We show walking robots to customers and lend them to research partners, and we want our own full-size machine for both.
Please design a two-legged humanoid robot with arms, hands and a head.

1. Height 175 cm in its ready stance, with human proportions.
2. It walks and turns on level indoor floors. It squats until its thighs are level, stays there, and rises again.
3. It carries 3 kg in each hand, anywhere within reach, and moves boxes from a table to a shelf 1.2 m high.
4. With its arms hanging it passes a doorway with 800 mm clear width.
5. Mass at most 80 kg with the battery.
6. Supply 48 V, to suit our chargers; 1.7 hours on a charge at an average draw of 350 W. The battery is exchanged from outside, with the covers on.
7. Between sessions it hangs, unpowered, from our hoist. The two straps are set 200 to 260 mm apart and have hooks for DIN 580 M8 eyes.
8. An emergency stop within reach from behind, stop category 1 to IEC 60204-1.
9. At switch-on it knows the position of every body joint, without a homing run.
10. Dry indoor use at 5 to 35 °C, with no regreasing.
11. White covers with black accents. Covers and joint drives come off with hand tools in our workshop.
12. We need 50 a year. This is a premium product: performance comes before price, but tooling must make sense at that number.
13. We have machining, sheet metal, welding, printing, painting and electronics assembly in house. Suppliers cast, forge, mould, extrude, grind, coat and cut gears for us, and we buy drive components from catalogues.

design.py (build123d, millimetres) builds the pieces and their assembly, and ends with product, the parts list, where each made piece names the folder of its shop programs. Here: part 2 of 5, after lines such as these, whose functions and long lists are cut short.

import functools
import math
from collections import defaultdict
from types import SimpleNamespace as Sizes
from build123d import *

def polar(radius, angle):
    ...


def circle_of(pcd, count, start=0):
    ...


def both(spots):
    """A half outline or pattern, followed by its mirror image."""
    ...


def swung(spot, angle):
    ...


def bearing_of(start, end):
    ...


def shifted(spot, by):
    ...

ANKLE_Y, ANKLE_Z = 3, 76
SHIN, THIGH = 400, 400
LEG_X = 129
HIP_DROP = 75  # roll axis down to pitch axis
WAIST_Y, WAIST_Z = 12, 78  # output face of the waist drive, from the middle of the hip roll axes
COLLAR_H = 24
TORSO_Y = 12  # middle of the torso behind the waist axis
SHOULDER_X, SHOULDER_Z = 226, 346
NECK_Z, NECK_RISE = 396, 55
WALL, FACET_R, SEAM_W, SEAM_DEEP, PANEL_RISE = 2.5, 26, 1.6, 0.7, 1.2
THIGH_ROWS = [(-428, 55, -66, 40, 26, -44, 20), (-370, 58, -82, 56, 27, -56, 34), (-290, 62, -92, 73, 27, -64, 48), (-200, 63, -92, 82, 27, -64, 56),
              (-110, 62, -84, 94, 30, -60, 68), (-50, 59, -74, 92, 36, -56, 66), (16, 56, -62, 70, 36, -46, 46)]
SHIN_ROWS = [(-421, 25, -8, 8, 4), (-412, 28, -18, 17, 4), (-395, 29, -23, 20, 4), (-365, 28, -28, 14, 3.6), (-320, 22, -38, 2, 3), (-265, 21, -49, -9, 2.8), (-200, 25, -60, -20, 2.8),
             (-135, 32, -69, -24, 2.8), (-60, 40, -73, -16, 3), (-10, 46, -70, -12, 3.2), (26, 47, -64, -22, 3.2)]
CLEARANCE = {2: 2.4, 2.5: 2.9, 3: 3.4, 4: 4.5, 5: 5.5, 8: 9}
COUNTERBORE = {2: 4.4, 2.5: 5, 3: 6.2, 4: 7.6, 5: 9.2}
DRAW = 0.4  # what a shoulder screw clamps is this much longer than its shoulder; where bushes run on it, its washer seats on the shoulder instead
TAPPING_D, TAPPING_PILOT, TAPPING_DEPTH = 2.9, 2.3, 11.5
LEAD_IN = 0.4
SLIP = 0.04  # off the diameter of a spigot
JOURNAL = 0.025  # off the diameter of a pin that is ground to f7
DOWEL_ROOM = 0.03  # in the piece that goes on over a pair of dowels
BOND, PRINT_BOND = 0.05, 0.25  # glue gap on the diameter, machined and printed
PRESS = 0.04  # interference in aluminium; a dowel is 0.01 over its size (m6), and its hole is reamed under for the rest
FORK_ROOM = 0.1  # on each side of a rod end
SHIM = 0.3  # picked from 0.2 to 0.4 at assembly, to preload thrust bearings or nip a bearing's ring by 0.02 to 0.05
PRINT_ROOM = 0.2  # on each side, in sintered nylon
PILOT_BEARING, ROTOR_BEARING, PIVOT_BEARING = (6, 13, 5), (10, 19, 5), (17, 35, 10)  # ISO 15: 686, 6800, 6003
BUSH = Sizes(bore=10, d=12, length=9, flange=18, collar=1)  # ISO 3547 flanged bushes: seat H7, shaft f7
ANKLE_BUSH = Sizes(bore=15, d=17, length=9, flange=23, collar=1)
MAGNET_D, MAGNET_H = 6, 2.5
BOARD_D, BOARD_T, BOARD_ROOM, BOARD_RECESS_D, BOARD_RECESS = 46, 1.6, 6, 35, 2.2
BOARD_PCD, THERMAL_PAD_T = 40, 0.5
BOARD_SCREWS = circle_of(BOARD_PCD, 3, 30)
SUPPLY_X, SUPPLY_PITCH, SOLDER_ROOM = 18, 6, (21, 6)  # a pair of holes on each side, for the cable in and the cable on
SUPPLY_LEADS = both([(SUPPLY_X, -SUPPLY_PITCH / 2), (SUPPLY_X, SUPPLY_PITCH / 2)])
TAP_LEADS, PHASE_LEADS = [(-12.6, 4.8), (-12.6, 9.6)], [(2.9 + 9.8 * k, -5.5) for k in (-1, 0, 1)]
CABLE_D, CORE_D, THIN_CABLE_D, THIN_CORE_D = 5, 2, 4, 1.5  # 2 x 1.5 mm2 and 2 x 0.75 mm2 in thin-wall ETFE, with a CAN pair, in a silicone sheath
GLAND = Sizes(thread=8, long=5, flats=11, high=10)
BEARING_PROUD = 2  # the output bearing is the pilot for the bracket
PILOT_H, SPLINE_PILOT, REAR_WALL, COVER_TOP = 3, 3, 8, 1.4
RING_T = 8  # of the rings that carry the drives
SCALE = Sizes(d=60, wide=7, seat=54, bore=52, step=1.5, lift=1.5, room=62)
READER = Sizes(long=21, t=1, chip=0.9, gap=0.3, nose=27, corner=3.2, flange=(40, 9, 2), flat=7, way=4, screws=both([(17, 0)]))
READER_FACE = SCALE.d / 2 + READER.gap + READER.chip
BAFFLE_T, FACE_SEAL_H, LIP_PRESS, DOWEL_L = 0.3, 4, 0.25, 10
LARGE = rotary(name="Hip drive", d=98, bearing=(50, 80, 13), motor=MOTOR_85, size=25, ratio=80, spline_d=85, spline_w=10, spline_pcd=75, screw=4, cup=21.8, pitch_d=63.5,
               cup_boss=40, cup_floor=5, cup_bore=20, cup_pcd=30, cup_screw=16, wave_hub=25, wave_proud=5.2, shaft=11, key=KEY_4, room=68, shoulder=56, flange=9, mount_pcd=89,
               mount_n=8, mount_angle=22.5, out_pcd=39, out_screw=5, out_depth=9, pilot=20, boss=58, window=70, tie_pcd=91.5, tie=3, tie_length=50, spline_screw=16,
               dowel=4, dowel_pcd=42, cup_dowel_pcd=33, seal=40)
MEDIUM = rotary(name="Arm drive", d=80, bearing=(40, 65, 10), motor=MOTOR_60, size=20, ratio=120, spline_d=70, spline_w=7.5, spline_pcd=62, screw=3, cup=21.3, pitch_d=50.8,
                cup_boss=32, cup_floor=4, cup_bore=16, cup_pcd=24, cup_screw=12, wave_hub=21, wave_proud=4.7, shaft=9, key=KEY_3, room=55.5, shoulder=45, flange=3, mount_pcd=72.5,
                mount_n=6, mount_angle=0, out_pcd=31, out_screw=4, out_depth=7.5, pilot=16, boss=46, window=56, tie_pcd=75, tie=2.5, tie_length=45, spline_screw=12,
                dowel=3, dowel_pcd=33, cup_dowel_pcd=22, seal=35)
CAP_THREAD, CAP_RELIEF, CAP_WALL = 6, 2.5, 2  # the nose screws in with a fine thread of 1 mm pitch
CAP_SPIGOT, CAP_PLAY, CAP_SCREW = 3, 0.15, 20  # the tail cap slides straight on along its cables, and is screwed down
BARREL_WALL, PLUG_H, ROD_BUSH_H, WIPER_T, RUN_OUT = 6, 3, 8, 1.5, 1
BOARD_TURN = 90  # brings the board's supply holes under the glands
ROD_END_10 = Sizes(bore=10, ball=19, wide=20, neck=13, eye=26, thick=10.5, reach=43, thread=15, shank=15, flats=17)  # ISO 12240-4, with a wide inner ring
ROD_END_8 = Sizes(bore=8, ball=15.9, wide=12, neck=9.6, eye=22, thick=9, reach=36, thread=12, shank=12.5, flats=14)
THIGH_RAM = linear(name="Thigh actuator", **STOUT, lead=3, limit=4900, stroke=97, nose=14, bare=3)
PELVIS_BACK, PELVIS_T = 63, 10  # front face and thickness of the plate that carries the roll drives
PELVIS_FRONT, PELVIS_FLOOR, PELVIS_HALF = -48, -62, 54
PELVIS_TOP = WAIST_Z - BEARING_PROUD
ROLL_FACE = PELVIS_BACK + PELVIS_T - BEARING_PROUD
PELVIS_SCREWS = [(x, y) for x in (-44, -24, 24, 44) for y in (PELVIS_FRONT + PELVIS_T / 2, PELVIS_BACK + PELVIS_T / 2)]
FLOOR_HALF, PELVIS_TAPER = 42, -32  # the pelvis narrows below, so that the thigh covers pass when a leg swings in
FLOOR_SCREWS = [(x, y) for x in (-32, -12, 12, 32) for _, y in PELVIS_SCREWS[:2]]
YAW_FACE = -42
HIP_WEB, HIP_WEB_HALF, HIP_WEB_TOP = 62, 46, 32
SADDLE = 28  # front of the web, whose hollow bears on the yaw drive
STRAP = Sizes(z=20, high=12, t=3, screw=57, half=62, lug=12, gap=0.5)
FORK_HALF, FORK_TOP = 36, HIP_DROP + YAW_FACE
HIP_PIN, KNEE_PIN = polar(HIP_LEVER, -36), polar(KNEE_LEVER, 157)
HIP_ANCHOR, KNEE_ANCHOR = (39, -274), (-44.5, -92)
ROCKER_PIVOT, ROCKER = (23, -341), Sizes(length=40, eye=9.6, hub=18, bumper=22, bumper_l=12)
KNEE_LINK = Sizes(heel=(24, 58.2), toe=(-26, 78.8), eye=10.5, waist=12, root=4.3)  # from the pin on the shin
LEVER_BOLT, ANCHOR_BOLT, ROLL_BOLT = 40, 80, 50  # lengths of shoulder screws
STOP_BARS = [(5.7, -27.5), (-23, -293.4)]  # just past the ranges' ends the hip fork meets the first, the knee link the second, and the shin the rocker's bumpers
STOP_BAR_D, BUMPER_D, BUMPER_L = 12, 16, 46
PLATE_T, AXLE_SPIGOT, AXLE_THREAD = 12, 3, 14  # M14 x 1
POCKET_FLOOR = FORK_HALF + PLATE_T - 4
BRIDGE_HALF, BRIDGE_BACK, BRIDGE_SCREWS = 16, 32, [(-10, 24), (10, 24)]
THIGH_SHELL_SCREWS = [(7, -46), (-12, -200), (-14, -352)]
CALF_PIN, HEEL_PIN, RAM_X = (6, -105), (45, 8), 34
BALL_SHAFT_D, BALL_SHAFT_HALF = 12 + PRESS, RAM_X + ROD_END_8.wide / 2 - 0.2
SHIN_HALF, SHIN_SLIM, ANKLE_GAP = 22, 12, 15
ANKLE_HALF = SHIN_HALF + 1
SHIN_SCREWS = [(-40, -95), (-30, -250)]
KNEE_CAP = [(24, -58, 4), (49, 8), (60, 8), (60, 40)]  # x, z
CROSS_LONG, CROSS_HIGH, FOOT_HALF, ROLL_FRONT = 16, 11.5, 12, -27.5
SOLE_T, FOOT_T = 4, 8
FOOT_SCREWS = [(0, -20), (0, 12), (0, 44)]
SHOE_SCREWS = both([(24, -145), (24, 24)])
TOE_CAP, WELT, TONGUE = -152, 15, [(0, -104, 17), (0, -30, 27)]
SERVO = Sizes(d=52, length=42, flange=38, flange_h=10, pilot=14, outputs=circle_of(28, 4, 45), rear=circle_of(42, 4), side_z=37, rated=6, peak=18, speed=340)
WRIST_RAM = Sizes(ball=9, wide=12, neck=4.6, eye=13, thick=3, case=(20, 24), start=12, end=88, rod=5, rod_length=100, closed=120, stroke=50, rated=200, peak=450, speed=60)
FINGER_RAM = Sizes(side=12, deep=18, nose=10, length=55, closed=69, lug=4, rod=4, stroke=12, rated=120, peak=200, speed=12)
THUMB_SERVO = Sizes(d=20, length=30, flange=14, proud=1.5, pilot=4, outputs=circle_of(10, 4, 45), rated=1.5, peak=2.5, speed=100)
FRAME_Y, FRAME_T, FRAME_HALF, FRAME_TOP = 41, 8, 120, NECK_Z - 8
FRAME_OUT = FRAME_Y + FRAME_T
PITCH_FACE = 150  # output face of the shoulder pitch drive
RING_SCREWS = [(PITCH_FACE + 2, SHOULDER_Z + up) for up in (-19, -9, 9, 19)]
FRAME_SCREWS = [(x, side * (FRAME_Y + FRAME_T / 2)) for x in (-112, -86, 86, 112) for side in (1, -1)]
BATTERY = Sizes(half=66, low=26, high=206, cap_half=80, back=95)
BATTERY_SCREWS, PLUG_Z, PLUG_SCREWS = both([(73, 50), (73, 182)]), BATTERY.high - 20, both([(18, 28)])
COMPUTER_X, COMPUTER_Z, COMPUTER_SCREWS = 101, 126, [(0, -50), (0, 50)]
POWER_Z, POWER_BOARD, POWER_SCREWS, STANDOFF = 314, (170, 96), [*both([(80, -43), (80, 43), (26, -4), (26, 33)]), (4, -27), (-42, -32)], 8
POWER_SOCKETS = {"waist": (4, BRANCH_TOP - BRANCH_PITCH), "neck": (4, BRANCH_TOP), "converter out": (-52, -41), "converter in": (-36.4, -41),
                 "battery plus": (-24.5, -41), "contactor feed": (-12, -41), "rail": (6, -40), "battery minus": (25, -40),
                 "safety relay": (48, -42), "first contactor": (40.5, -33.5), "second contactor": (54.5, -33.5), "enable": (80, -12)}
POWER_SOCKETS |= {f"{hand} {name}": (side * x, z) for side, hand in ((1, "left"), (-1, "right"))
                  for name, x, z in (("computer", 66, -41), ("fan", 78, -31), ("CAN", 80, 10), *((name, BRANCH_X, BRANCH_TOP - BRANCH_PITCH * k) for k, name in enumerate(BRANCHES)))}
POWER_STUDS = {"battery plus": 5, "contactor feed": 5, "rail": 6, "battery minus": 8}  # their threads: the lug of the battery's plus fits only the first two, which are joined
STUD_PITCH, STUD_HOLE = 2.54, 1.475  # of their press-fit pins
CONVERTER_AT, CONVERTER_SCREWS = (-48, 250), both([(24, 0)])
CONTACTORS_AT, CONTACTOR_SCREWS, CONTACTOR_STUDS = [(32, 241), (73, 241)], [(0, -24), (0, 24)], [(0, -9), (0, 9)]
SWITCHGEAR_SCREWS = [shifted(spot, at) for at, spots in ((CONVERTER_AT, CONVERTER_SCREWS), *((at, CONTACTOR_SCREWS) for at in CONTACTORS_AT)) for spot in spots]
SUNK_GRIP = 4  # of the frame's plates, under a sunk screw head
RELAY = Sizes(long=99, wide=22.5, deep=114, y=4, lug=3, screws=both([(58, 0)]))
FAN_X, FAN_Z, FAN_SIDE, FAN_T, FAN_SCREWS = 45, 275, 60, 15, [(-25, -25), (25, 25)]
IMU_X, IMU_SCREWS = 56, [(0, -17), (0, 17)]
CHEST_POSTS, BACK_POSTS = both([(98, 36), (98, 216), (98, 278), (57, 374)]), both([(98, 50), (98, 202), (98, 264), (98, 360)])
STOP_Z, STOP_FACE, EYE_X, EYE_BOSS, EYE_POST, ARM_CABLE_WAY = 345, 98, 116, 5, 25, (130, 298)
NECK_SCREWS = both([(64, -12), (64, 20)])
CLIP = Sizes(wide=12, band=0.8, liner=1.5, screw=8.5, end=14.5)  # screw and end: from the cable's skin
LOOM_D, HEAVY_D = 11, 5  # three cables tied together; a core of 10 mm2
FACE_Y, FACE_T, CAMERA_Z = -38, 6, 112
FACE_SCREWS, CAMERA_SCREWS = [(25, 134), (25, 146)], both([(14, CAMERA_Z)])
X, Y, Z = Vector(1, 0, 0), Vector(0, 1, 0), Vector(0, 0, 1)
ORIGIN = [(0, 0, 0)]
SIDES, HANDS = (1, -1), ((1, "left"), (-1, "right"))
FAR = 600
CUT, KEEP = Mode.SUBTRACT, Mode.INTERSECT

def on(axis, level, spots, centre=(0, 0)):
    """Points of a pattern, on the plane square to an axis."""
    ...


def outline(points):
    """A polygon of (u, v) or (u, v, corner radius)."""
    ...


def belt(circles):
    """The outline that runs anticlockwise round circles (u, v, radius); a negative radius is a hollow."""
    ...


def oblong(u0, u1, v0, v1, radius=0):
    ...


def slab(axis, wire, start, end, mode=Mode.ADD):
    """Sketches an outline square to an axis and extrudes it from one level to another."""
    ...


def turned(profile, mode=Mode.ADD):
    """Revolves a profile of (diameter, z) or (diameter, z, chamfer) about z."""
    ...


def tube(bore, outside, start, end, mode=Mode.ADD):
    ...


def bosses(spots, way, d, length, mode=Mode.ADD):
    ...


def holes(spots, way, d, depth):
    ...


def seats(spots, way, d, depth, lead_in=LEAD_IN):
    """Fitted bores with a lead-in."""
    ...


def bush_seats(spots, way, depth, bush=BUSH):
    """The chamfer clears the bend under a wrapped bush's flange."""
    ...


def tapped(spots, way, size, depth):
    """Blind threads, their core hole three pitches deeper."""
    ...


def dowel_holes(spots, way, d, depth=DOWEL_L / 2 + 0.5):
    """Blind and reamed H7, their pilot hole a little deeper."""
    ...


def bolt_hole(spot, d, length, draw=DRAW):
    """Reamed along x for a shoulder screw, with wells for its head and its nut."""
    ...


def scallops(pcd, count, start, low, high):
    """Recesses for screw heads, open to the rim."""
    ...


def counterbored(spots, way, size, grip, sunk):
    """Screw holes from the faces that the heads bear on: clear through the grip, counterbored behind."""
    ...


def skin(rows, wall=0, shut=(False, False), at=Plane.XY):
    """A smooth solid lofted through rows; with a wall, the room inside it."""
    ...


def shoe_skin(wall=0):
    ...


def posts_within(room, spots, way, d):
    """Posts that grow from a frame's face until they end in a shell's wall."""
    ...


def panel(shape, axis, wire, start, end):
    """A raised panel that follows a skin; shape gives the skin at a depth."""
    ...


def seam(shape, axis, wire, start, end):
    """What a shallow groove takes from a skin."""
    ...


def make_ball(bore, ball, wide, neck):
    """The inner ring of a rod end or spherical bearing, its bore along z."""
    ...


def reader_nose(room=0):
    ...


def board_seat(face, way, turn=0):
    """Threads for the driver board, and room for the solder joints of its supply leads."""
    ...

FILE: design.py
def make_encoder_board():
    with BuildPart() as part:
        slab("z", oblong(-READER.long / 2, READER.long / 2, -SCALE.wide / 2, SCALE.wide / 2), 0, READER.t)
    return part.part


def make_reader_holder(s):
    """Its nose fills the gear housing's window and its flange sets the gap; the board is bonded between two lips, and the lead is potted in the hole."""
    (long, wide, thick), half = READER.flange, READER.long / 2 + BOND
    with BuildPart() as part:
        slab("y", oblong(-long / 2, long / 2, -wide / 2, wide / 2, READER.corner), s.reader_flat, s.reader_flat + thick)
        slab("y", reader_nose(), READER_FACE, s.reader_flat)
        slab("y", oblong(-half, half, -wide, wide), 0, READER_FACE + READER.t, CUT)
        holes(on("y", 0, READER.screws), Y, CLEARANCE[2], s.d)
        holes(ORIGIN, Y, READER.way, s.d)
    return part.part


# ==== Linear actuators


def make_tail_cap(s):
    end, floor = s.board + CAP_SPIGOT, s.cap_0 + s.cap_end
    with BuildPart() as part:
        turned([(0, s.cap_0), (s.d, s.cap_0, 1.5), (s.d, end), (s.pilot, end, 0.3), (s.pilot, floor), (0, floor)])
        slab("x", outline([(-s.lug / 2, s.cap_0), (-s.lug / 2, -s.lug / 2, s.lug / 2), (s.lug / 2, -s.lug / 2, s.lug / 2), (s.lug / 2, s.cap_0)]), -s.lug_t / 2, s.lug_t / 2)
        seats([(s.lug_t / 2, 0, 0)], -X, s.joint[1], s.lug_t)
        holes(on("z", s.cap_0, s.cable_ways), Z, GLAND.thread, s.cap_end)
        holes(on("z", s.cap_0, s.cap_screws), Z, CLEARANCE[s.screw], end)
        scallops(s.cap_pcd, s.cap_n, s.cap_angle, s.cap_0, s.cap_0 + s.scallop)
    return part.part


def tail_cap_blank(s):
    """As it leaves the lathe, with a round stub for the lug."""
    with BuildPart() as part:
        add(make_tail_cap(s))
        tube(0, s.lug + 4, -s.lug / 2, s.cap_0)
    return part.part


def make_barrel(s):
    m, (_, outside, width) = s.motor, s.bearing
    bed, shoulder, relief = s.board + THERMAL_PAD_T, s.board + CAP_SPIGOT, s.barrel_end - CAP_THREAD - CAP_RELIEF - 1
    with BuildPart() as part:
        turned([(BOARD_RECESS_D, bed), (s.pilot - CAP_PLAY, bed, 0.3), (s.pilot - CAP_PLAY, shoulder),
                (s.d, shoulder, 0.3), (s.d, s.barrel_end, LEAD_IN), (s.thread, s.barrel_end), (s.thread, relief), (s.thread + 0.2, relief), (s.thread + 0.2, relief - CAP_RELIEF),
                (m.d + BOND, relief - CAP_RELIEF), (m.d + BOND, s.stack_0), (m.d - m.rim - 0.6, s.stack_0), (m.d - m.rim - 0.6, s.nut_0 + width), (outside, s.nut_0 + width, LEAD_IN),
                (outside, s.nut_0), (32, s.nut_0), (32, s.board + BOARD_RECESS), (BOARD_RECESS_D, s.board + BOARD_RECESS)])
        board_seat(bed, Z, BOARD_TURN)
        tapped(on("z", shoulder, s.cap_screws), Z, s.screw, 9)
        holes(on("z", s.board, [polar(s.lead_way, 90 + BOARD_TURN)]), Z, m.way, BARREL_WALL + width)
    return part.part


def make_nose(s):
    _, outside, width = s.bearing
    flange = s.barrel_end + SHIM
    start, shoulder, floor = flange - CAP_RELIEF - CAP_THREAD, s.nut_1 + 4, s.tip - WIPER_T - ROD_BUSH_H
    with BuildPart() as part:
        turned([(outside, start, LEAD_IN), (s.thread, start, 0.6), (s.thread, flange - CAP_RELIEF), (s.thread - 1.5, flange - CAP_RELIEF), (s.thread - 1.5, flange),
                (s.d, flange, LEAD_IN), (s.d, flange + 2), (s.tube, flange + 7), (s.tube, shoulder, 1), (s.snout, shoulder), (s.snout, s.tip, 1),
                (s.bush, s.tip, LEAD_IN), (s.bush, floor), (s.rod + 0.5, floor), (s.rod + 0.5, s.nut_1 + 1),
                (outside - 5, s.nut_1 + 1), (outside - 5, s.nut_1), (outside, s.nut_1)])
        for side in SIDES:  # spanner flats
            slab("z", oblong(side * (s.snout / 2 - 2), side * s.snout, -s.snout, s.snout), s.tip - 6, s.tip, CUT)
    return part.part


def rod_bush_blank(s):
    """As it leaves the lathe."""
    with BuildPart() as part:
        turned([(0, 0), (s.bush + PRESS, 0, LEAD_IN), (s.bush + PRESS, ROD_BUSH_H), (0, ROD_BUSH_H)])
    return part.part


def make_rod_bush(s):
    """Its two flats keep the rod from turning."""
    wide, long = s.flats / 2 + SLIP, s.rod / 2 + SLIP
    with BuildPart() as part:
        add(rod_bush_blank(s))
        slab("z", oblong(-wide, wide, -long, long, s.flats / 4), 0, ROD_BUSH_H, CUT)
    return part.part


def make_rod_wiper(s):
    """Its hole is the rod's section, drawn a little smaller."""
    with BuildPart() as part:
        tube(0, s.bush - BOND, 0, WIPER_T)
        with BuildPart(mode=CUT):
            tube(0, s.rod - 0.3, 0, WIPER_T)
            slab("z", oblong(0.15 - s.flats / 2, s.flats / 2 - 0.15, -s.rod, s.rod), 0, WIPER_T, KEEP)
    return part.part


def make_nose_shim(s):
    """The nose is tightened onto it, so that the rod's torque can't turn the nose."""
    with BuildPart() as part:
        tube(s.thread + 0.2, s.d, 0, SHIM)
    return part.part


def make_screw_nut(s):
    """The long nut of an inverted planetary roller screw; its thread is drawn smooth."""
    m, (bore, _, width) = s.motor, s.bearing
    with BuildPart() as part:
        turned([(s.nut_bore, s.nut_0), (bore, s.nut_0, LEAD_IN), (bore, s.nut_0 + width), (m.bore - BOND, s.nut_0 + width), (m.bore - BOND, s.stack_1 + 2), (m.bore + 2, s.stack_1 + 2),
                (m.bore + 2, s.stack_1 + 4), (s.nut_d, s.stack_1 + 4), (s.nut_d, s.nut_1 - width), (bore, s.nut_1 - width), (bore, s.nut_1, LEAD_IN), (s.nut_bore, s.nut_1)])
    return part.part


def make_screw_rod(s):
    """The screw with its six rollers between two guide rings, drawn in."""
    start, end, e = s.nut_0 + PLUG_H + 1, s.stud, s.rod_end
    rim, roller = s.nut_bore - 0.08, (s.nut_bore - s.rod) / 2
    with BuildPart() as part:
        turned([(0, start), (rim, start), (rim, start + 2), (s.rod, start + 2), (s.rod, start + s.rollers - 2), (rim, start + s.rollers - 2), (rim, start + s.rollers),
                (s.rod, start + s.rollers), (s.rod, end), (e.bore, end), (e.bore, s.eye - e.reach + e.thread), (0, s.eye - e.reach + e.thread)])
        bosses(on("z", start + 2, circle_of(s.rod + roller - 0.4, 6)), Z, roller, s.rollers - 4)
        for side in SIDES:
            slab("z", oblong(side * s.flats / 2, side * s.rod, -s.rod, s.rod), start + s.rollers + 1, end, CUT)
    return part.part


def make_magnet_plug(s):
    with BuildPart() as part:
        turned([(0, PLUG_H), (s.nut_bore - BOND, PLUG_H, LEAD_IN), (s.nut_bore - BOND, 0), (s.nut_bore + 3, 0), (s.nut_bore + 3, -3), (MAGNET_D + BOND, -3),
                (MAGNET_D + BOND, MAGNET_H - 3), (0, MAGNET_H - 3)])
    return part.part


def make_tail_race(s):
    with BuildPart() as part:
        Cylinder((s.joint[1] - SLIP) / 2, s.lug_t - 2)
        Sphere(s.joint[1] / 2 - 1.47, mode=CUT)
    return part.part


def make_tail_ball(s):
    bore, outside, wide = s.joint
    return make_ball(bore, outside - 3, wide, bore + 2)


def board_blank(thick):
    tube(0, BOARD_D, 0, thick)
    slab("z", oblong(-BOARD_D, BOARD_D, BOARD_D / 2 - 3, BOARD_D), 0, thick, CUT)  # the motor's leads pass this flat
    holes(on("z", 0, BOARD_SCREWS), Z, 2.2, thick)


def make_driver_board():
    with BuildPart() as part:
        board_blank(BOARD_T)
        for spots, d in ((SUPPLY_LEADS, 2.15), (PHASE_LEADS, 1.75), (TAP_LEADS, 1.6)):
            holes(on("z", 0, spots), Z, d, BOARD_T)
    return part.part


def make_thermal_pad():
    """Under the driver board's rim: it takes the bridge's heat into the housing, and is open for the motor's leads."""
    long, wide = SOLDER_ROOM
    with BuildPart() as part:
        board_blank(THERMAL_PAD_T)
        holes(ORIGIN, Z, BOARD_RECESS_D, THERMAL_PAD_T)
        slab("z", oblong(-long, long, -wide, wide, 3.4), 0, THERMAL_PAD_T, CUT)
        slab("z", oblong(-4, 4, 0, BOARD_D), 0, THERMAL_PAD_T, CUT)
    return part.part


# ==== Faces that meet a rotary drive


def drive_ring(s, place, thick=RING_T):
    """Pilot, window and screw holes of the ring that carries a drive."""
    way, face = Plane(place).z_dir, (place * Pos(0, 0, BEARING_PROUD)).position
    seats([face], -way, s.bearing[1], BEARING_PROUD)
    holes([face], -way, s.window, thick)
    heads = [(place * Pos(x, y, BEARING_PROUD - 3.6)).position for x, y in s.mounts]
    holes(heads, way, CLEARANCE[4], 3.6)
    holes(heads, -way, COUNTERBORE[4], thick - 3.6)


def drive_flange(s, place, grip, thick):
    """Pilot bore, screw and dowel holes of a link on a drive's output."""
    way = Plane(place).z_dir
    seats([place.position], -way, s.pilot, PILOT_H + 1)
    counterbored([(place * Pos(x, y, -grip)).position for x, y in s.outputs], way, s.out_screw, grip, thick - grip)
    dowel_holes([(place * Pos(x, y)).position for x, y in s.dowels], -way, s.dowel + DOWEL_ROOM)


def drive_at(origin, along, notch):
    """A drive's place: its body lies along one way, its cable notch looks the other."""
    return Plane(origin=origin, x_dir=notch.cross(along), z_dir=along).location


WAIST_DRIVE = drive_at((0, WAIST_Y, WAIST_Z), -Z, Y - X)
WAIST_DOWELS, FLOOR_DOWELS = (circle_of(LARGE.dowel_pcd, 2, start) for start in (45, 135))
ROLL_DRIVE = drive_at((0, ROLL_FACE, 0), Y, Z)
YAW_DRIVE = drive_at((0, 0, YAW_FACE), Z, X)


# ==== Cable clips


def clip(d, foot, out, toward, along):
    """Takes the pull of a cable that crosses a joint. It stands on a face that looks out, with its screw toward one side; given for the left."""
    return Sizes(d=d, foot=Vector(foot), out=out, toward=toward, along=along, screw=Vector(foot) + toward * (d / 2 + CLIP.screw))


CLIPS = {"waist": clip(CABLE_D, (-45, -FRAME_OUT, 216), -Y, -X, -Z), "hip": clip(CABLE_D, (72, -FRAME_OUT, 150), -Y, Z, -X), "leg": clip(LOOM_D, (76, -FRAME_OUT, 196), -Y, X, -Z),
         "arm": clip(CABLE_D, (108, FRAME_Y, 290), -Y, Z, X), "pelvis": clip(LOOM_D, (96, PELVIS_BACK - 9, LARGE.d / 2 + 2), Z, Y, X),
         "bracket": clip(LOOM_D, (HIP_WEB_HALF, 52, -20), X, -Y, -Z), "upper thigh": clip(CABLE_D, (POCKET_FLOOR, 8, -135), -X, -Y, -Z),
         "lower thigh": clip(CABLE_D, (POCKET_FLOOR, 4.5, -300), -X, -Y, -Z), "shin": clip(CABLE_D, (SHIN_HALF, 6, -48), X, -Y, -Z)}


def sided(way, side):
    return Vector(side * way.X, way.Y, way.Z)


def clip_screws(*names, sides=SIDES):
    return [sided(CLIPS[name].screw, side) for name in names for side in sides]


# ==== Pelvis and hips


def make_pelvis_plate():
    lobe, half = LARGE.d / 2 + 2, PELVIS_HALF
    with BuildPart() as part:
        slab("y", outline(both([(FLOOR_HALF, PELVIS_FLOOR + RING_T), (half + 14, -lobe, 20), (LEG_X + lobe, -lobe, lobe), (LEG_X + lobe, lobe, lobe), (half + 26, lobe, 20), (half, PELVIS_TOP)])),
             PELVIS_BACK, PELVIS_BACK + PELVIS_T)
        for side in SIDES:
            drive_ring(LARGE, Pos(side * LEG_X, 0, 0) * ROLL_DRIVE, PELVIS_T)
            slab("y", oblong(side * 7, side * 60, -30, 42, 10), PELVIS_BACK, PELVIS_BACK + PELVIS_T, CUT)
        tapped(on("z", PELVIS_TOP, PELVIS_SCREWS[1::2]), -Z, 5, 11)
        tapped(on("z", PELVIS_FLOOR + RING_T, FLOOR_SCREWS[1::2]), Z, 5, 11)
        tapped(clip_screws("pelvis"), -Z, 5, 7.5)
    return part.part


def make_pelvis_front():
    with BuildPart() as part:
        slab("y", outline(both([(FLOOR_HALF, PELVIS_FLOOR + RING_T), (PELVIS_HALF, PELVIS_TAPER, 20), (PELVIS_HALF, PELVIS_TOP)])), PELVIS_FRONT, PELVIS_FRONT + PELVIS_T)
        slab("y", oblong(-17, 17, -36, 66, 7), PELVIS_FRONT, PELVIS_FRONT + 6, CUT)
        for side in SIDES:
            slab("y", oblong(side * 24, side * 48, PELVIS_TAPER, 54, 7), PELVIS_FRONT, PELVIS_FRONT + 6, CUT)
        tapped(on("z", PELVIS_TOP, PELVIS_SCREWS[::2]), -Z, 5, 11)
        tapped(on("z", PELVIS_FLOOR + RING_T, FLOOR_SCREWS[::2]), Z, 5, 11)
    return part.part


def make_waist_plate():
    with BuildPart() as part:
        slab("z", oblong(-PELVIS_HALF - 8, PELVIS_HALF + 8, PELVIS_FRONT - 2, PELVIS_BACK + PELVIS_T + 2, 10), PELVIS_TOP, PELVIS_TOP + 12)
        drive_ring(LARGE, WAIST_DRIVE, 12)
        counterbored(on("z", PELVIS_TOP + 6, PELVIS_SCREWS), -Z, 5, 6, 6)
    return part.part


def make_pelvis_floor():
    with BuildPart() as part:
        slab("z", oblong(-FLOOR_HALF, FLOOR_HALF, PELVIS_FRONT - 2, PELVIS_BACK + PELVIS_T + 2, 4), PELVIS_FLOOR + 2, PELVIS_FLOOR + RING_T)
        slab("z", oblong(-20, 20, -22, 46, 12), PELVIS_FLOOR, PELVIS_FLOOR + RING_T, CUT)
        holes(on("z", PELVIS_FLOOR, FLOOR_SCREWS), Z, CLEARANCE[5], RING_T)
    return part.part


def make_waist_collar():
    s = LARGE
    with BuildPart() as part:
        turned([(s.pilot, 0, LEAD_IN), (s.boss, 0, LEAD_IN), (s.boss, 12), (s.d, 12, 1), (s.d, COLLAR_H, 1), (26 - SLIP, COLLAR_H), (26 - SLIP, COLLAR_H + PILOT_H, LEAD_IN),
                (s.pilot, COLLAR_H + PILOT_H)])
        holes(on("z", 0, s.outputs), Z, CLEARANCE[s.out_screw], COLLAR_H)
        dowel_holes(on("z", 0, WAIST_DOWELS), Z, s.dowel + DOWEL_ROOM)
        dowel_holes(on("z", COLLAR_H, FLOOR_DOWELS), -Z, s.dowel, DOWEL_L / 2 + 1)
    return part.part


def make_hip_bracket():
    """From the roll drive's output round to the ring that carries the yaw drive."""
    ring, top, ear = LARGE.d / 2 + 1, YAW_FACE + BEARING_PROUD, STRAP.z - STRAP.high / 2
    with BuildPart() as part:
        slab("z", belt([(0, 0, ring), *both([(HIP_WEB_HALF, SADDLE, 0), (HIP_WEB_HALF, HIP_WEB, 0)])]), top - RING_T, top)
        slab("y", outline(both([(HIP_WEB_HALF, top), (HIP_WEB_HALF, ear, 9), (STRAP.half, ear, 4), (STRAP.half, HIP_WEB_TOP, 10)])), SADDLE, HIP_WEB)
        for side in SIDES:
            slab("z", oblong(side * HIP_WEB_HALF, side * FAR, SADDLE + 14, FAR, 11), 0, FAR, CUT)
        holes([(0, 0, top)], Z, LARGE.d + SLIP, FAR)
        bosses([(0, HIP_WEB, 0)], Y, LARGE.boss, ROLL_FACE - HIP_WEB)
        drive_ring(LARGE, YAW_DRIVE)
        drive_flange(LARGE, ROLL_DRIVE, 12, 30)
        holes(on("y", SADDLE, both([(STRAP.screw, STRAP.z)])), Y, 5, 15)
        for side in SIDES:
            tapped(clip_screws("bracket", sides=[side]), -side * X, 5, 7.5)
    return part.part


def make_hip_strap():
    """Clamps the yaw drive into the bracket's web, so that its housing and not the ring carries the hip's pitch moment."""
    s, radius = STRAP, LARGE.d / 2
    with BuildPart() as part:
        slab("z", belt([(0, 0, radius + s.t), (0, FAR, radius + s.t)]), -s.high / 2, s.high / 2)
        slab("z", outline(both([(radius + s.t, 0), (radius + s.t, s.lug - 1, 4.4), (s.half, s.lug - 1), (s.half, FAR)])), -s.high / 2, s.high / 2)
        slab("z", belt([(0, 0, radius), (0, FAR, radius)]), -s.high, s.high, CUT)
        slab("z", oblong(-FAR, FAR, SADDLE - s.gap, 2 * FAR), -s.high, s.high, CUT)
        counterbored(on("y", s.lug, both([(s.screw, 0)])), Y, 5, SADDLE, 6)
    return part.part


def axle_seats(inner):
    """Bosses, spigot bores and threads for the two axles of a hip or knee."""
    for side in SIDES:
        face = [(side * FORK_HALF, 0, 0)]
        bosses(face, -side * X, 22, 1)
        holes(face, -side * X, AXLE_THREAD, FORK_HALF - inner)
        seats(face, -side * X, PIVOT_BEARING[0], AXLE_SPIGOT + 0.5)


def make_hip_fork():
    """On the yaw drive's output: two cheeks for the thigh, and the lever that the hip actuator pushes on."""
    under, top, gap, cheek = 13, FORK_TOP - 9, ROD_END_10.wide / 2 + FORK_ROOM, 24
    with BuildPart() as part:
        slab("z", outline(both([(FORK_HALF - 1, -31, 12), (FORK_HALF - 1, 22), (2 * gap, 40, 10), (2 * gap, 48)])), under, top)
        bosses([(0, 0, top)], Z, LARGE.boss, FORK_TOP - top)
        for side in SIDES:
            slab("x", belt([(0, 0, 15), (15, under, 0), (-15, under, 0)]), side * cheek, side * (FORK_HALF - 1))
            slab("x", belt([(*HIP_PIN, 12), (48, under, 0), (HIP_PIN[0] - 12, under, 0)]), side * gap, side * 2 * gap)
        axle_seats(cheek)
        seats(on("x", 2 * gap, [HIP_PIN]), -X, ROD_END_10.bore, 4 * gap)
        drive_flange(LARGE, Pos(0, 0, HIP_DROP) * YAW_DRIVE, 12, FORK_TOP - under)
    return part.part


# ==== Legs

BRIDGES = [Pos(0, *KNEE_ANCHOR) * Rot(-70, 0, 0), Pos(0, *HIP_ANCHOR) * Rot(160, 0, 0)]
PLATE_SCREWS = [*(tuple((bridge * Pos(0, *spot)).position)[1:] for bridge in BRIDGES for spot in BRIDGE_SCREWS), *STOP_BARS]
THIGH_EDGE = [(0, 0, 23), (-21, -41, -10), (*KNEE_ANCHOR, 14), (-50, -135, 12), (0, -THIGH, 23), (*HIP_ANCHOR, 15)]
THIGH_POCKETS = [[(0, -62, 7), (0, -118, 7), (-50, -118, 7), (-43, -188, 7), (35, -188, 7), (22, -62, 7)],
                 [(-39, -212, 7), (-31, -282, 7), (-15, -282, 7), (-15, -334, 7), (10, -334, 7), (10, -284, 7), (20, -256, 7), (41, -254, 7), (37, -212, 7)]]


def make_thigh_plate(side):
    inner, outer = side * FORK_HALF, side * (FORK_HALF + PLATE_T)
    pivots = on("x", inner, [(0, 0), (0, -THIGH)])
    with BuildPart() as part:
        slab("x", belt(THIGH_EDGE), inner, outer)
        for pocket in THIGH_POCKETS:
            slab("x", outline(pocket), inner, side * POCKET_FLOOR, CUT)
        holes(clip_screws("upper thigh", "lower thigh", sides=[side]), side * X, 5, PLATE_T)
        seats(pivots, side * X, *PIVOT_BEARING[1:])
        holes(pivots, side * X, PIVOT_BEARING[1] - 5, PLATE_T)
        counterbored(on("x", inner + side * 6, PLATE_SCREWS), -side * X, 5, 6, 6)
        holes(on("x", inner, THIGH_SHELL_SCREWS), side * X, 3, PLATE_T)
        for anchor in (KNEE_ANCHOR, HIP_ANCHOR):
            bolt_hole(anchor, THIGH_RAM.joint[0], ANCHOR_BOLT)
        bolt_hole(ROCKER_PIVOT, BUSH.bore, ANCHOR_BOLT, 0)
    return part.part


def make_thigh_bridge():
    """Ties the side plates together; the shoulder screw of an actuator's tail passes through it and both plates, and lines them up."""
    gap = THIGH_RAM.joint[2] / 2 + 0.05
    with BuildPart() as part:
        slab("x", belt([(0, 0, 11), (BRIDGE_HALF - 4, 20, 4), (BRIDGE_HALF - 4, BRIDGE_BACK - 4, 4), (4 - BRIDGE_HALF, BRIDGE_BACK - 4, 4), (4 - BRIDGE_HALF, 20, 4)]), -FORK_HALF, FORK_HALF)
        slab("y", oblong(-gap, gap, -20, 17), -FAR, FAR, CUT)
        seats([(FORK_HALF, 0, 0)], -X, THIGH_RAM.joint[0], 2 * FORK_HALF)
        for side in SIDES:
            tapped(on("x", side * FORK_HALF, BRIDGE_SCREWS), -side * X, 5, 11)
    return part.part


def make_stop_bar():
    with BuildPart() as part:
        turned([(0, -FORK_HALF), (STOP_BAR_D, -FORK_HALF, LEAD_IN), (STOP_BAR_D, FORK_HALF, LEAD_IN), (0, FORK_HALF)])
        for side in SIDES:
            tapped([(0, 0, side * FORK_HALF)], -side * Z, 5, 12)
    return part.part


def make_pivot_axle():
    """Its head clamps the bearing's inner ring at z = 0."""
    bore, _, width = PIVOT_BEARING
    step, relief = -width - AXLE_SPIGOT, AXLE_THREAD - 1.5
    with BuildPart() as part:
        turned([(0, 4), (22, 4, 0.6), (22, 0), (bore - 0.01, 0), (bore - 0.01, step, LEAD_IN), (relief, step), (relief, step - 2),
                (AXLE_THREAD, step - 2), (AXLE_THREAD, step - 9, 0.7), (0, step - 9)])
        for side in SIDES:  # spanner flats
            slab("z", oblong(side * 9.5, side * 20, -20, 20), 1, 4, CUT)
    return part.part


def knee_linkage(bend):
    """In the thigh: the angle of the rocker, that of the link, and the pin that the rod pulls on."""
    foot, k = shifted(swung(KNEE_PIN, bend), (0, -THIGH)), KNEE_LINK
    span, stem = math.dist(ROCKER_PIVOT, foot), math.hypot(*k.heel)
    swing = bearing_of(ROCKER_PIVOT, foot) - math.degrees(math.acos((ROCKER.length ** 2 + span ** 2 - stem ** 2) / (2 * ROCKER.length * span)))
    tilt = bearing_of(foot, shifted(ROCKER_PIVOT, polar(ROCKER.length, swing))) - bearing_of((0, 0), k.heel)
    return swing, tilt, shifted(foot, swung(k.toe, tilt))


def make_knee_rocker():
    """About its pivot; its hub reaches from one thigh plate to the other."""
    r, half, hub = ROCKER, ROD_END_10.wide / 2 - BUSH.collar, FORK_HALF - FORK_ROOM - BUSH.collar
    with BuildPart() as part:
        slab("x", belt([(0, 0, r.eye), (r.length, 0, r.eye)]), -half, half)
        bosses([(-hub, 0, 0)], X, r.hub, 2 * hub)
        for side in SIDES:
            bush_seats([(side * hub, 0, 0), (side * half, r.length, 0)], -side * X, hub)
    return part.part


def make_knee_link():
    """About the pin on the shin: a stem that runs in the shin's fork, and a bar with a fork at each end."""
    k, half, gap = KNEE_LINK, ROD_END_10.wide / 2 - BUSH.collar, ROD_END_10.wide / 2 + FORK_ROOM
    wide, top, bar = (LEVER_BOLT + DRAW) / 2, (k.heel[1] + k.toe[1]) / 2, belt([(*k.heel, k.eye), (*k.toe, k.eye)])
    with BuildPart() as part:
        slab("x", belt([(0, 0, k.eye), (k.waist, top / 2, 0), (k.waist, top, 0), (-k.waist, top, 0), (-k.waist, top / 2, 0)]), -half, half)
        slab("x", bar, -half, half)
        fillet([edge for edge in part.edges().filter_by(Axis.X) if edge.is_interior], k.root)
        slab("x", bar, -wide, wide)
        for side in SIDES:
            slab("z", oblong(-gap, gap, side * k.waist, side * FAR, k.root), 0, FAR, CUT)
            slab("x", oblong(0, FAR, 0, FAR), side * LEVER_BOLT / 2, side * wide, CUT)
        seats([(wide, *k.toe), (LEVER_BOLT / 2, *k.heel)], -X, BUSH.bore, 2 * wide)
        for side in SIDES:
            bush_seats([(side * half, 0, 0)], -side * X, half)
    return part.part


SHIN_EDGE = [(0, 0, 16), (*KNEE_PIN, 12), (-36, -100, 24), (-20, -268, 20), (0, -SHIN, 15), (31, -190, -60), (-19, -122, -11), (*CALF_PIN, 11), (22, -18, -11.5)]
SHIN_FRONT = [(ANKLE_HALF, -SHIN - 30), (ANKLE_HALF, -SHIN + 36, 12), (SHIN_SLIM, -SHIN + 75, 30), (SHIN_SLIM, -190, 30), (SHIN_HALF, -122, 12), (SHIN_HALF, 70)]  # x, z


def make_shin():
    gap = ROD_END_10.wide / 2 + FORK_ROOM
    with BuildPart() as part:
        slab("x", belt(SHIN_EDGE), -FORK_HALF, FORK_HALF)
        slab("y", outline(both(SHIN_FRONT)), -FAR, FAR, KEEP)
        bosses([(1 - FORK_HALF, 0, 0)], X, 30, 2 * FORK_HALF - 2)
        slab("y", oblong(-gap, gap, -50, FAR, 8.5), -FAR, FAR, CUT)
        slab("y", oblong(-ANKLE_GAP, ANKLE_GAP, -FAR, 30 - SHIN, 8.5), -FAR, FAR, CUT)
        axle_seats(gap)
        bolt_hole(KNEE_PIN, BUSH.bore, LEVER_BOLT, 0)
        seats(on("x", SHIN_HALF, [CALF_PIN]), -X, 12, FAR)
        for side in SIDES:
            bush_seats([(side * ANKLE_GAP, 0, -SHIN)], side * X, ANKLE_HALF, ANKLE_BUSH)
            tapped([(side * half, *spot) for half, spot in zip((SHIN_HALF, SHIN_SLIM), SHIN_SCREWS)], -side * X, 3, 7)
            tapped(clip_screws("shin", sides=[side]), -side * X, 5, 7.5)
    return part.part

def make_ball_shaft():
    """Pressed through calf or heel; an actuator's ball sits on each end."""
    e = ROD_END_8
    end, shoulder = BALL_SHAFT_HALF, RAM_X - e.wide / 2
    half = [(BALL_SHAFT_D, SHIN_HALF + 1, 0.6), (e.neck, SHIN_HALF + 1), (e.neck, shoulder), (e.bore - 0.02, shoulder), (e.bore - 0.02, end, 0.3), (0, end)]
    with BuildPart() as part:
        turned([*half, *((p[0], -p[1], *p[2:]) for p in reversed(half))])
        for side in SIDES:
            tapped([(0, 0, side * end)], -side * Z, 5, 7)
    return part.part


def make_ankle_cross():
    """It runs on the roll bolt in two bushes, and the ankle pin passes through it."""
    half = ANKLE_GAP - ANKLE_BUSH.collar - FORK_ROOM
    with BuildPart() as part:
        slab("x", oblong(-CROSS_LONG, CROSS_LONG, -CROSS_HIGH, CROSS_HIGH, 2.5), -half, half)
        seats([(half, 0, 0)], -X, ANKLE_BUSH.bore, 2 * half)
        for side in SIDES:
            bush_seats([(0, side * CROSS_LONG, 0)], -side * Y, CROSS_LONG)
    return part.part


def make_cross_pin(d, half, bolt_d):
    """Both trunnions of an ankle or a wrist in one; the bolt of the other axis passes through it and keeps it in."""
    with BuildPart() as part:
        turned([(0, -half), (d - JOURNAL, -half, 0.6), (d - JOURNAL, half, 0.6), (0, half)])
        holes([(0, -d, 0)], Y, bolt_d + 0.1, 2 * d)
    return part.part


def make_ankle_pin():
    return make_cross_pin(ANKLE_BUSH.bore, ANKLE_HALF, BUSH.bore)


def make_ankle_bracket():
    """About the ankle: two lugs for the roll bolt and the heel post."""
    base, lug, (heel_y, heel_z) = SOLE_T + FOOT_T - ANKLE_Z, CROSS_LONG + BUSH.collar + 0.1, HEEL_PIN
    end = ROLL_FRONT + ROLL_BOLT
    side_view = [(-lug - 16, base), (heel_y + 9, base), (heel_y + 9, heel_z + 9, 9), (heel_y - 9, heel_z + 9, 9), (heel_y - 9, -14, 4.2), (end, -14, 4.2), (end, 10), (lug, 10),
                 (lug, -26, 6), (-lug, -26, 6), (-lug, 10), (ROLL_FRONT, 10), (ROLL_FRONT, -30, 20)]
    with BuildPart() as part:
        slab("x", outline(side_view), -FOOT_HALF, FOOT_HALF)
        seats([(0, ROLL_FRONT, 0)], Y, BUSH.bore, ROLL_BOLT)
        seats(on("x", FOOT_HALF, [HEEL_PIN]), -X, 12, 2 * FOOT_HALF)
        tapped(on("z", base, FOOT_SCREWS), Z, 5, 11)
    return part.part


def make_foot_plate():
    with BuildPart() as part:
        slab("z", belt([(0, -166, 31), (0, -125, 41), (0, 28, 32)]), 0, FOOT_T)
        slab("z", oblong(-14, 14, -180, -70, 8), 4, FOOT_T, CUT)
        counterbored(on("z", 5.4, FOOT_SCREWS), Z, 5, FOOT_T, 5.4)
        counterbored(on("z", 5, SHOE_SCREWS), Z, 3, FOOT_T, 5)
    return part.part


def make_sole():
    with BuildPart() as part:
        slab("z", belt([(0, -170, 37), (0, -125, 47), (0, 28, 38)]), 0, SOLE_T)
        for spots, size in ((FOOT_SCREWS, 5), (SHOE_SCREWS, 3)):  # the screws come out through the sole
            holes(on("z", 0, spots), Z, COUNTERBORE[size], SOLE_T)
    return part.part


def make_shoe():
    with BuildPart() as part:
        add(shoe_skin())
        add(shoe_skin(WALL), mode=CUT)
        add(panel(shoe_skin, "z", belt(TONGUE), 2 * WELT, FAR))
        add(seam(shoe_skin, "x", outline([(-FAR, WELT), (FAR, WELT), (FAR, WELT + SEAM_W), (TOE_CAP + SEAM_W, WELT + SEAM_W), (TOE_CAP + SEAM_W, FAR), (TOE_CAP, FAR),
                                          (TOE_CAP, WELT + SEAM_W), (-FAR, WELT + SEAM_W)]), -FAR, FAR), mode=CUT)
        add(posts_within(shoe_skin(WALL / 2), on("z", SOLE_T + FOOT_T, SHOE_SCREWS[::3]), Z, 9))
        for x, y in SHOE_SCREWS[1:3]:
            slab("z", oblong(x * 0.8, x * 1.6, y - 5, y + 5), SOLE_T + FOOT_T, SOLE_T + FOOT_T + TAPPING_DEPTH + 1.5)
        slab("x", outline([(-FAR, SOLE_T), (FAR, SOLE_T), (FAR, 68), (45, 68, 30), (0, 56, 50), (-36, 66, 20), (-58, 90), (-FAR, 90)]), -FAR, FAR, KEEP)
        holes(on("z", SOLE_T + FOOT_T, SHOE_SCREWS), Z, TAPPING_PILOT, TAPPING_DEPTH)
    return part.part


def shell_screw_holes(spots, way):
    """Through the foot of each post, with a well for the head from outside."""
    holes(spots, way, CLEARANCE[3] + 2 * PRINT_ROOM, WALL)
    holes([Vector(spot) + way * WALL for spot in spots], way, COUNTERBORE[3] + 2 * PRINT_ROOM, FAR / 3)


THIGH_SIDE_VIEW = [(-120, -340), (-62, -366, 30), (22, -424, 6), (46, -340, 60), (58, -250, 10), (120, -240), (120, -85), (30, -34, 90), (-46, 14, 6), (-64, -86, 12), (-120, -86)]  # y, z


@functools.cache
def make_thigh_shell():
    feet = on("x", FORK_HALF + PLATE_T, THIGH_SHELL_SCREWS)
    with BuildPart() as part:
        add(skin(THIGH_ROWS))
        add(skin(THIGH_ROWS, WALL), mode=CUT)
        slab("x", outline(THIGH_SIDE_VIEW), 0.1, FAR, KEEP)
        add(posts_within(skin(THIGH_ROWS, WALL / 2), feet, X, 11))
        shell_screw_holes(feet, X)
    return part.part


@functools.cache
def shin_fairing_blank():
    """Pushed onto the shin from the front."""
    channel = [(p[0] + 0.3, *p[1:]) for p in SHIN_FRONT]
    with BuildPart() as room:
        slab("y", outline(both(channel)), -FAR, FAR)
        slab("x", belt([*((y, z, r + 0.4) for y, z, r in SHIN_EDGE[1:4]), (-6, -450, 0), (60, -450, 0), (60, 70, 0)]), -FAR, FAR, KEEP)
    with BuildPart() as part:
        add(skin(SHIN_ROWS))
        add(room.part, mode=CUT)
        slab("x", outline([(-52, 40), (-46, -22, 30), (0, -72), (60, -72), (60, 40)]), -FAR, FAR, CUT)  # the thigh's plates swing here
        slab("y", oblong(-ANKLE_GAP - 1, ANKLE_GAP + 1, -FAR, 30 - SHIN, 3), -FAR, FAR, CUT)
    return part.part


def make_shin_fairing():
    with BuildPart() as part:
        add(shin_fairing_blank())
        slab("y", outline(both(KNEE_CAP)), -FAR, FAR, CUT)
        for side in SIDES:
            feet = [(side * half, *spot) for half, spot in zip((SHIN_HALF, SHIN_SLIM), SHIN_SCREWS)]
            bosses(feet, side * X, 9, 1)
            holes([(0, 0, -SHIN)], side * X, 16, FAR)  # the ankle pin's end shows here
            shell_screw_holes(feet, side * X)
    return part.part


def make_knee_cap():
    with BuildPart() as part:
        add(shin_fairing_blank())
        slab("y", outline(both(KNEE_CAP)), -FAR, FAR, KEEP)
    return part.part


# ==== Bought servos and electrical units

SERVO_SIDES = [Vector(*spot) for spot in circle_of(2, 4, 45)]


def make_servo_case():
    s = SERVO
    with BuildPart() as part:
        turned([(0, s.flange_h + 0.1), (s.flange + 0.1, s.flange_h + 0.1), (s.flange + 0.1, 1), (s.d, 1, 1), (s.d, s.length, 0.5), (0, s.length)])
        holes(on("z", s.length, s.rear), -Z, 3, 7)
        for way in SERVO_SIDES:
            holes([way * s.d / 2 + Z * s.side_z], -way, 3, 6)
    return part.part


def make_servo_output():
    s = SERVO
    with BuildPart() as part:
        turned([(0, -2), (s.pilot - SLIP, -2, LEAD_IN), (s.pilot - SLIP, 0), (s.flange, 0), (s.flange, s.flange_h), (0, s.flange_h)])
        holes(on("z", 0, s.outputs), Z, 4, 8)
    return part.part


def servo_flange(place, thick):
    way = Plane(place).z_dir
    seats([place.position], -way, SERVO.pilot, 3)
    holes([(place * Pos(x, y)).position for x, y in SERVO.outputs], -way, CLEARANCE[4], thick)


def ball_eye():
    bosses([(-WRIST_RAM.thick / 2, 0, 0)], X, WRIST_RAM.eye, WRIST_RAM.thick)
    Sphere(WRIST_RAM.ball / 2 + 0.03, mode=CUT)


def make_wrist_servo_case():
    s = WRIST_RAM
    with BuildPart() as part:
        slab("z", oblong(-s.case[0] / 2, s.case[0] / 2, -s.case[1] / 2, s.case[1] / 2, 7), s.start, s.end)
        slab("x", oblong(-4, 4, 0, s.start), -s.thick / 2, s.thick / 2)
        ball_eye()
        holes([(0, 0, s.end)], -Z, s.rod + SLIP, s.end - s.start - 4)
    return part.part


def make_wrist_servo_rod():
    s = WRIST_RAM
    with BuildPart() as part:
        tube(0, s.rod, -s.rod_length, -9)
        slab("x", oblong(-2, 2, -9, 0), -s.thick / 2 + 0.2, s.thick / 2 - 0.2)
        ball_eye()
    return part.part


def make_finger_servo_case():
    """About its rod's eye, drawn in."""
    s = FINGER_RAM
    top = s.nose + s.length
    with BuildPart() as part:
        slab("z", oblong(s.side / 2 - s.deep, s.side / 2, -s.side / 2, s.side / 2, 2), s.nose, top)
        slab("y", belt([(0, s.closed, 3), (-3, top, 0), (3, top, 0)]), -s.lug / 2, s.lug / 2)
        holes([(0, -s.lug, s.closed)], Y, 3 + SLIP, s.side)
        holes([(0, 0, s.nose)], Z, s.rod + SLIP, 33)
    return part.part


def make_finger_servo_rod():
    with BuildPart() as part:
        turned([(0, -2.4), (FINGER_RAM.rod, -2.4, 0.8), (FINGER_RAM.rod, 40), (0, 40)])
        holes([(0, -5, 0)], Y, 2, 10)
    return part.part


def make_thumb_servo_case():
    with BuildPart() as part:
        tube(0, THUMB_SERVO.d, 0, THUMB_SERVO.length)
        holes(ORIGIN, Z, THUMB_SERVO.flange + 0.1, 5.1)
    return part.part


def make_thumb_servo_output():
    t = THUMB_SERVO
    with BuildPart() as part:
        turned([(0, -t.proud - 2), (t.pilot, -t.proud - 2, LEAD_IN), (t.pilot, -t.proud), (t.flange, -t.proud), (t.flange, 5), (0, 5)])
        holes(on("z", -t.proud, t.outputs), Z, 2, 5)
    return part.part


def thumb_flange(place, thick):
    """Pilot bore and screw holes of a printed piece that lies under z = 0, on a thumb servo's output."""
    way = -Plane(place).z_dir
    holes([place.position], way, THUMB_SERVO.pilot + PRINT_BOND, 2.5)
    holes([(place * Pos(x, y)).position for x, y in THUMB_SERVO.outputs], way, CLEARANCE[2], thick)


def make_battery():
    b, face = BATTERY, FRAME_Y + FRAME_T
    with BuildPart() as part:
        slab("y", oblong(-b.half, b.half, b.low, b.high, 9), -face, face)
        slab("y", oblong(-b.cap_half, b.cap_half, b.low - 4, b.high + 4, 12), face, b.back)
        slab("y", oblong(-45, 45, b.high - 50, b.high - 24, 10), b.back - 20, b.back, CUT)  # grip
        counterbored(on("y", face + 8, BATTERY_SCREWS), -Y, 4, 8, b.back)
        slab("y", oblong(-11, 11, b.high - 26, b.high - 14, 2), -face, 8 - face, CUT)  # socket
    return part.part


def make_battery_plug():
    """On the front plate; the battery slides onto its nose."""
    with BuildPart() as part:
        slab("y", oblong(-24, 24, -10, 34, 3), -12, 0)
        slab("y", oblong(-10.8, 10.8, -5.8, 5.8, 2), 0, 7.5)
        counterbored(on("y", -6, PLUG_SCREWS), Y, 3, 6, 6)
    return part.part


def stud_pins(size):
    """From the middle outward."""
    rows = 4 if size < 6 else 5
    steps = sorted((STUD_PITCH * (k - (rows - 1) / 2) for k in range(rows)), key=abs)
    return [(u, v) for u in steps for v in steps]


def make_power_board():
    long, wide = POWER_BOARD
    with BuildPart() as part:
        slab("z", oblong(-long / 2, long / 2, -wide / 2, wide / 2), 0, BOARD_T)
        holes(on("z", 0, POWER_SCREWS), Z, 3.2, BOARD_T)
        for name, size in POWER_STUDS.items():
            holes(on("z", 0, stud_pins(size), POWER_SOCKETS[name]), Z, STUD_HOLE, BOARD_T)
    return part.part


def make_computer():
    with BuildPart() as part:
        Box(36, 2 * FRAME_Y, 124)
        with Locations(*[(14, y, 0) for y in range(-30, 31, 10)]):  # cooling fins
            Box(8, 6, 124, mode=CUT)
        for side in SIDES:
            holes(on("y", side * FRAME_Y, COMPUTER_SCREWS), -side * Y, 4, 9)
    return part.part


def make_contactor():
    with BuildPart() as part:
        slab("y", oblong(-20, 20, -30, 30, 8), 0, 10)
        bosses([(0, 10, 0)], Y, 38, 42)
        bosses(on("y", 52, CONTACTOR_STUDS), Y, 6, 10)
        holes(on("y", 0, CONTACTOR_SCREWS), Y, 4, 9)
    return part.part


def make_safety_relay():
    """It hangs under z = 0 by its two lugs."""
    r = RELAY
    with BuildPart() as part:
        slab("z", oblong(-r.long / 2, r.long / 2, -r.wide / 2, r.wide / 2), -r.deep, 0)
        slab("z", belt([(*spot, 6) for spot in r.screws]), -r.lug, 0)
        holes(on("z", 0, r.screws), -Z, CLEARANCE[4], r.lug)
    return part.part


def make_converter():
    with BuildPart() as part:
        slab("y", oblong(-37, 37, -26, 26, 3), 0, 32)
        holes(on("y", 0, CONVERTER_SCREWS), Y, 4, 9)
    return part.part


def make_inertial_unit():
    with BuildPart() as part:
        slab("z", oblong(-15, 15, -21, 21, 3), 0, 4)
        slab("z", oblong(-15, 15, -13, 13, 2), 4, 14)
        holes(on("z", 0, IMU_SCREWS), Z, CLEARANCE[3], 4)
    return part.part


def make_fan():
    half = FAN_SIDE / 2
    with BuildPart() as part:
        slab("y", oblong(-half, half, -half, half, 4), 0, FAN_T)
        holes(ORIGIN, Y, FAN_SIDE - 4, FAN_T)
        bosses([(0, 1, 0)], Y, 24, FAN_T - 2)
        with Locations(*[Pos(0, FAN_T / 2, 0) * Rot(0, 360 * k / 7, 0) * Pos(0, 0, 19) * Rot(0, 0, 40) for k in range(7)]):  # frame and blades as one
            Box(12, 1, 19)
        holes(on("y", 0, FAN_SCREWS), Y, CLEARANCE[4], FAN_T)
    return part.part


def make_stop_button():
    """For a 22 mm hole, IEC 60947-5-1; the panel's face at z = 0."""
    with BuildPart() as part:
        turned([(0, -34), (22, -34), (22, 0), (30, 0), (30, 5), (20, 5), (20, 12), (38, 12), (38, 22, 4), (0, 22)])
    return part.part


def make_reset_button():
    """For a 12 mm hole; the panel's face at z = 0."""
    with BuildPart() as part:
        turned([(0, -22), (12, -22), (12, 0), (16, 0), (16, 2, 0.5), (9, 2), (9, 4, 0.5), (0, 4)])
    return part.part


def make_button_nut(size, flats, thick):
    with BuildPart() as part:
        with BuildSketch():
            RegularPolygon(flats / 2, 8, major_radius=False)
            Circle(size / 2, mode=CUT)
        extrude(amount=-thick)
    return part.part


def make_spacer(bore, d, length):
    with BuildPart() as part:
        turned([(bore, 0), (d, 0, 0.3), (d, length, 0.3), (bore, length)])
    return part.part


def make_cable_clip(d):
    """Lies on z = 0 with its cable along y; band and liner as one."""
    loop = d / 2 + CLIP.liner + CLIP.band
    with BuildPart() as part:
        slab("y", belt([(0, loop, loop), (loop + 1, 0, 0), (loop + 1, 2 * CLIP.band, 0)]), -CLIP.wide / 2, CLIP.wide / 2)
        slab("z", outline([(0, -CLIP.wide / 2), (d / 2 + CLIP.end, -CLIP.wide / 2, 4), (d / 2 + CLIP.end, CLIP.wide / 2, 4), (0, CLIP.wide / 2)]), 0, 2 * CLIP.band)
        holes([(0, -CLIP.wide / 2, loop)], Y, d, CLIP.wide)
        holes([(d / 2 + CLIP.screw, 0, 0)], Z, 5.3, d)
    return part.part


def make_eye_bolt():
    """DIN 580 M8."""
    with BuildPart() as part:
        turned([(0, -13), (8, -13), (8, 0), (20, 0), (20, 3), (12, 8), (0, 8)])
        with Locations(Pos(0, 0, 20) * Rot(90, 0, 0)):
            Torus(14, 4)
    return part.part


def make_camera():
    with BuildPart() as part:
        slab("y", oblong(-45, 45, -12.5, 12.5, 10), -25, 0)
        holes(on("y", -25, [(x, 0) for x in (-30, -10, 12, 30)]), Y, 9, 1)  # lenses
        holes(on("y", 0, CAMERA_SCREWS, (0, -CAMERA_Z)), -Y, 3, 6)
    return part.part


# ==== Torso

PITCH_DRIVE = drive_at((PITCH_FACE, 0, SHOULDER_Z), -X, -Z)
FRAME_EDGE = [(FRAME_HALF, FRAME_T), (FRAME_HALF, SHOULDER_Z - 24, 24), (PITCH_FACE + 6, SHOULDER_Z - 24), (PITCH_FACE + 6, SHOULDER_Z + 24), (FRAME_HALF + 8, SHOULDER_Z + 24, 10),
              (FRAME_HALF + 8, FRAME_TOP)]


def make_torso_floor():
    with BuildPart() as part:
        slab("z", oblong(-FRAME_HALF, FRAME_HALF, -FRAME_OUT - 14, FRAME_OUT + 2, 6), 0, FRAME_T)
        seats([(0, -TORSO_Y, 0)], Z, 26, FRAME_T)
        holes(on("z", 0, LARGE.outputs, (0, -TORSO_Y)), Z, CLEARANCE[5], FRAME_T)
        dowel_holes(on("z", 0, FLOOR_DOWELS, (0, -TORSO_Y)), Z, LARGE.dowel + DOWEL_ROOM, DOWEL_L / 2 - 0.5)
        holes(on("z", 0, FRAME_SCREWS), Z, CLEARANCE[4], FRAME_T)
        holes(on("z", 0, IMU_SCREWS, (IMU_X, 0)), Z, 3, FRAME_T)
        for side in SIDES:  # air comes in under the computers
            slab("z", oblong(side * 80, side * 112, -30, 30, 10), 0, FRAME_T, CUT)
    return part.part


def frame_plate(side):
    """What the front and rear plates of the torso have in common."""
    inner, outer, b = side * FRAME_Y, side * FRAME_OUT, BATTERY
    slab("y", outline(both(FRAME_EDGE)), inner, outer)
    slab("y", oblong(-b.half - 0.5, b.half + 0.5, b.low, b.high + 1, 9), inner, outer, CUT)
    for hand in SIDES:
        slab("y", oblong(hand * 82, hand * 110, 88, 164, 9), inner, outer, CUT)
        slab("y", oblong(hand * 108, hand * 138, SHOULDER_Z - 10, SHOULDER_Z + 10, 9), inner, outer, CUT)
        holes(on("y", inner, COMPUTER_SCREWS, (hand * COMPUTER_X, COMPUTER_Z)), side * Y, CLEARANCE[4], FRAME_T)
    window = 36 if side > 0 else 19  # the front one lies between the power board's posts
    slab("y", oblong(-window, window, 316, 366, 9), inner, outer, CUT)
    holes(on("y", inner, both(RING_SCREWS)), side * Y, CLEARANCE[4], FRAME_T)
    edge = [spot for spot in FRAME_SCREWS if spot[1] * side > 0]
    tapped(on("z", FRAME_T, edge), Z, 4, 9)
    tapped(on("z", FRAME_TOP, edge), -Z, 4, 9)


def make_torso_front_plate():
    with BuildPart() as part:
        frame_plate(-1)
        holes(on("y", -FRAME_OUT, CHEST_POSTS), Y, CLEARANCE[3], FRAME_T)
        holes(on("y", -FRAME_Y, CHEST_POSTS), -Y, COUNTERBORE[3], FRAME_T - 3)
        holes(on("y", -FRAME_OUT, POWER_SCREWS, (0, POWER_Z)), Y, 3, FRAME_T)
        counterbored(on("y", -FRAME_Y - SUNK_GRIP, SWITCHGEAR_SCREWS), Y, 4, SUNK_GRIP, FRAME_T)
        holes(on("y", -FRAME_OUT, PLUG_SCREWS, (0, PLUG_Z)), Y, 3, FRAME_T)
        holes([CLIPS["waist"].screw, *clip_screws("hip", "leg")], Y, 5, FRAME_T)
        slab("y", oblong(-10, 10, 222, 278, 9), -FRAME_OUT, -FRAME_Y, CUT)  # cable way
    return part.part


def make_torso_rear_plate():
    with BuildPart() as part:
        frame_plate(1)
        holes(on("y", FRAME_Y, CHEST_POSTS), Y, 9, FRAME_T)  # the driver reaches the chest's screws through these
        holes(on("y", FRAME_Y, BACK_POSTS), Y, 3, FRAME_T)
        holes(on("y", FRAME_Y, BATTERY_SCREWS), Y, 4, FRAME_T)
        holes(clip_screws("arm"), Y, 5, FRAME_T)
        for side in SIDES:
            holes([(side * FAN_X, FRAME_Y, FAN_Z)], Y, FAN_SIDE - 4, FRAME_T)
            holes(on("y", FRAME_Y, FAN_SCREWS, (side * FAN_X, FAN_Z)), Y, 4, FRAME_T)
    return part.part


def make_shoulder_ring():
    inner = PITCH_FACE - BEARING_PROUD
    with BuildPart() as part:
        slab("x", oblong(-FRAME_Y, FRAME_Y, SHOULDER_Z - 40, SHOULDER_Z + 38, 12), inner, inner + RING_T)
        drive_ring(MEDIUM, PITCH_DRIVE)
        for side in SIDES:
            tapped(on("y", side * FRAME_Y, RING_SCREWS), -side * Y, 4, 7)
    return part.part


def make_torso_top():
    with BuildPart() as part:
        slab("z", oblong(-FRAME_HALF - 8, FRAME_HALF + 8, -FRAME_OUT - 2, FRAME_OUT + 2, 6), FRAME_TOP, NECK_Z)
        holes(on("z", FRAME_TOP, FRAME_SCREWS), Z, CLEARANCE[4], FRAME_T)
        counterbored(on("z", NECK_Z - SUNK_GRIP, SERVO.rear), Z, 3, SUNK_GRIP, FRAME_T)
        holes(on("z", FRAME_TOP, RELAY.screws, (0, RELAY.y)), Z, 4, FRAME_T)
        holes(on("z", FRAME_TOP, NECK_SCREWS), Z, 3, FRAME_T)
        bosses(on("z", NECK_Z, both([(EYE_X, 0)])), Z, 20, EYE_BOSS)
        holes(on("z", FRAME_TOP, both([(EYE_X, 0)])), Z, 8, FRAME_T + EYE_BOSS)
        for side in SIDES:  # cable ways to the neck
            slab("z", oblong(side * 31, side * 53, -30, 30, 9), FRAME_TOP, NECK_Z, CUT)
    return part.part


def make_eye_post():
    stud = FRAME_T + EYE_BOSS - 0.5
    with BuildPart() as part:
        turned([(0, -stud), (8, -stud, 0.8), (8, -2), (6.2, -2), (6.2, 0), (20, 0, LEAD_IN), (20, EYE_POST, LEAD_IN), (0, EYE_POST)])
        tapped([(0, 0, EYE_POST)], -Z, 8, 15)
    return part.part
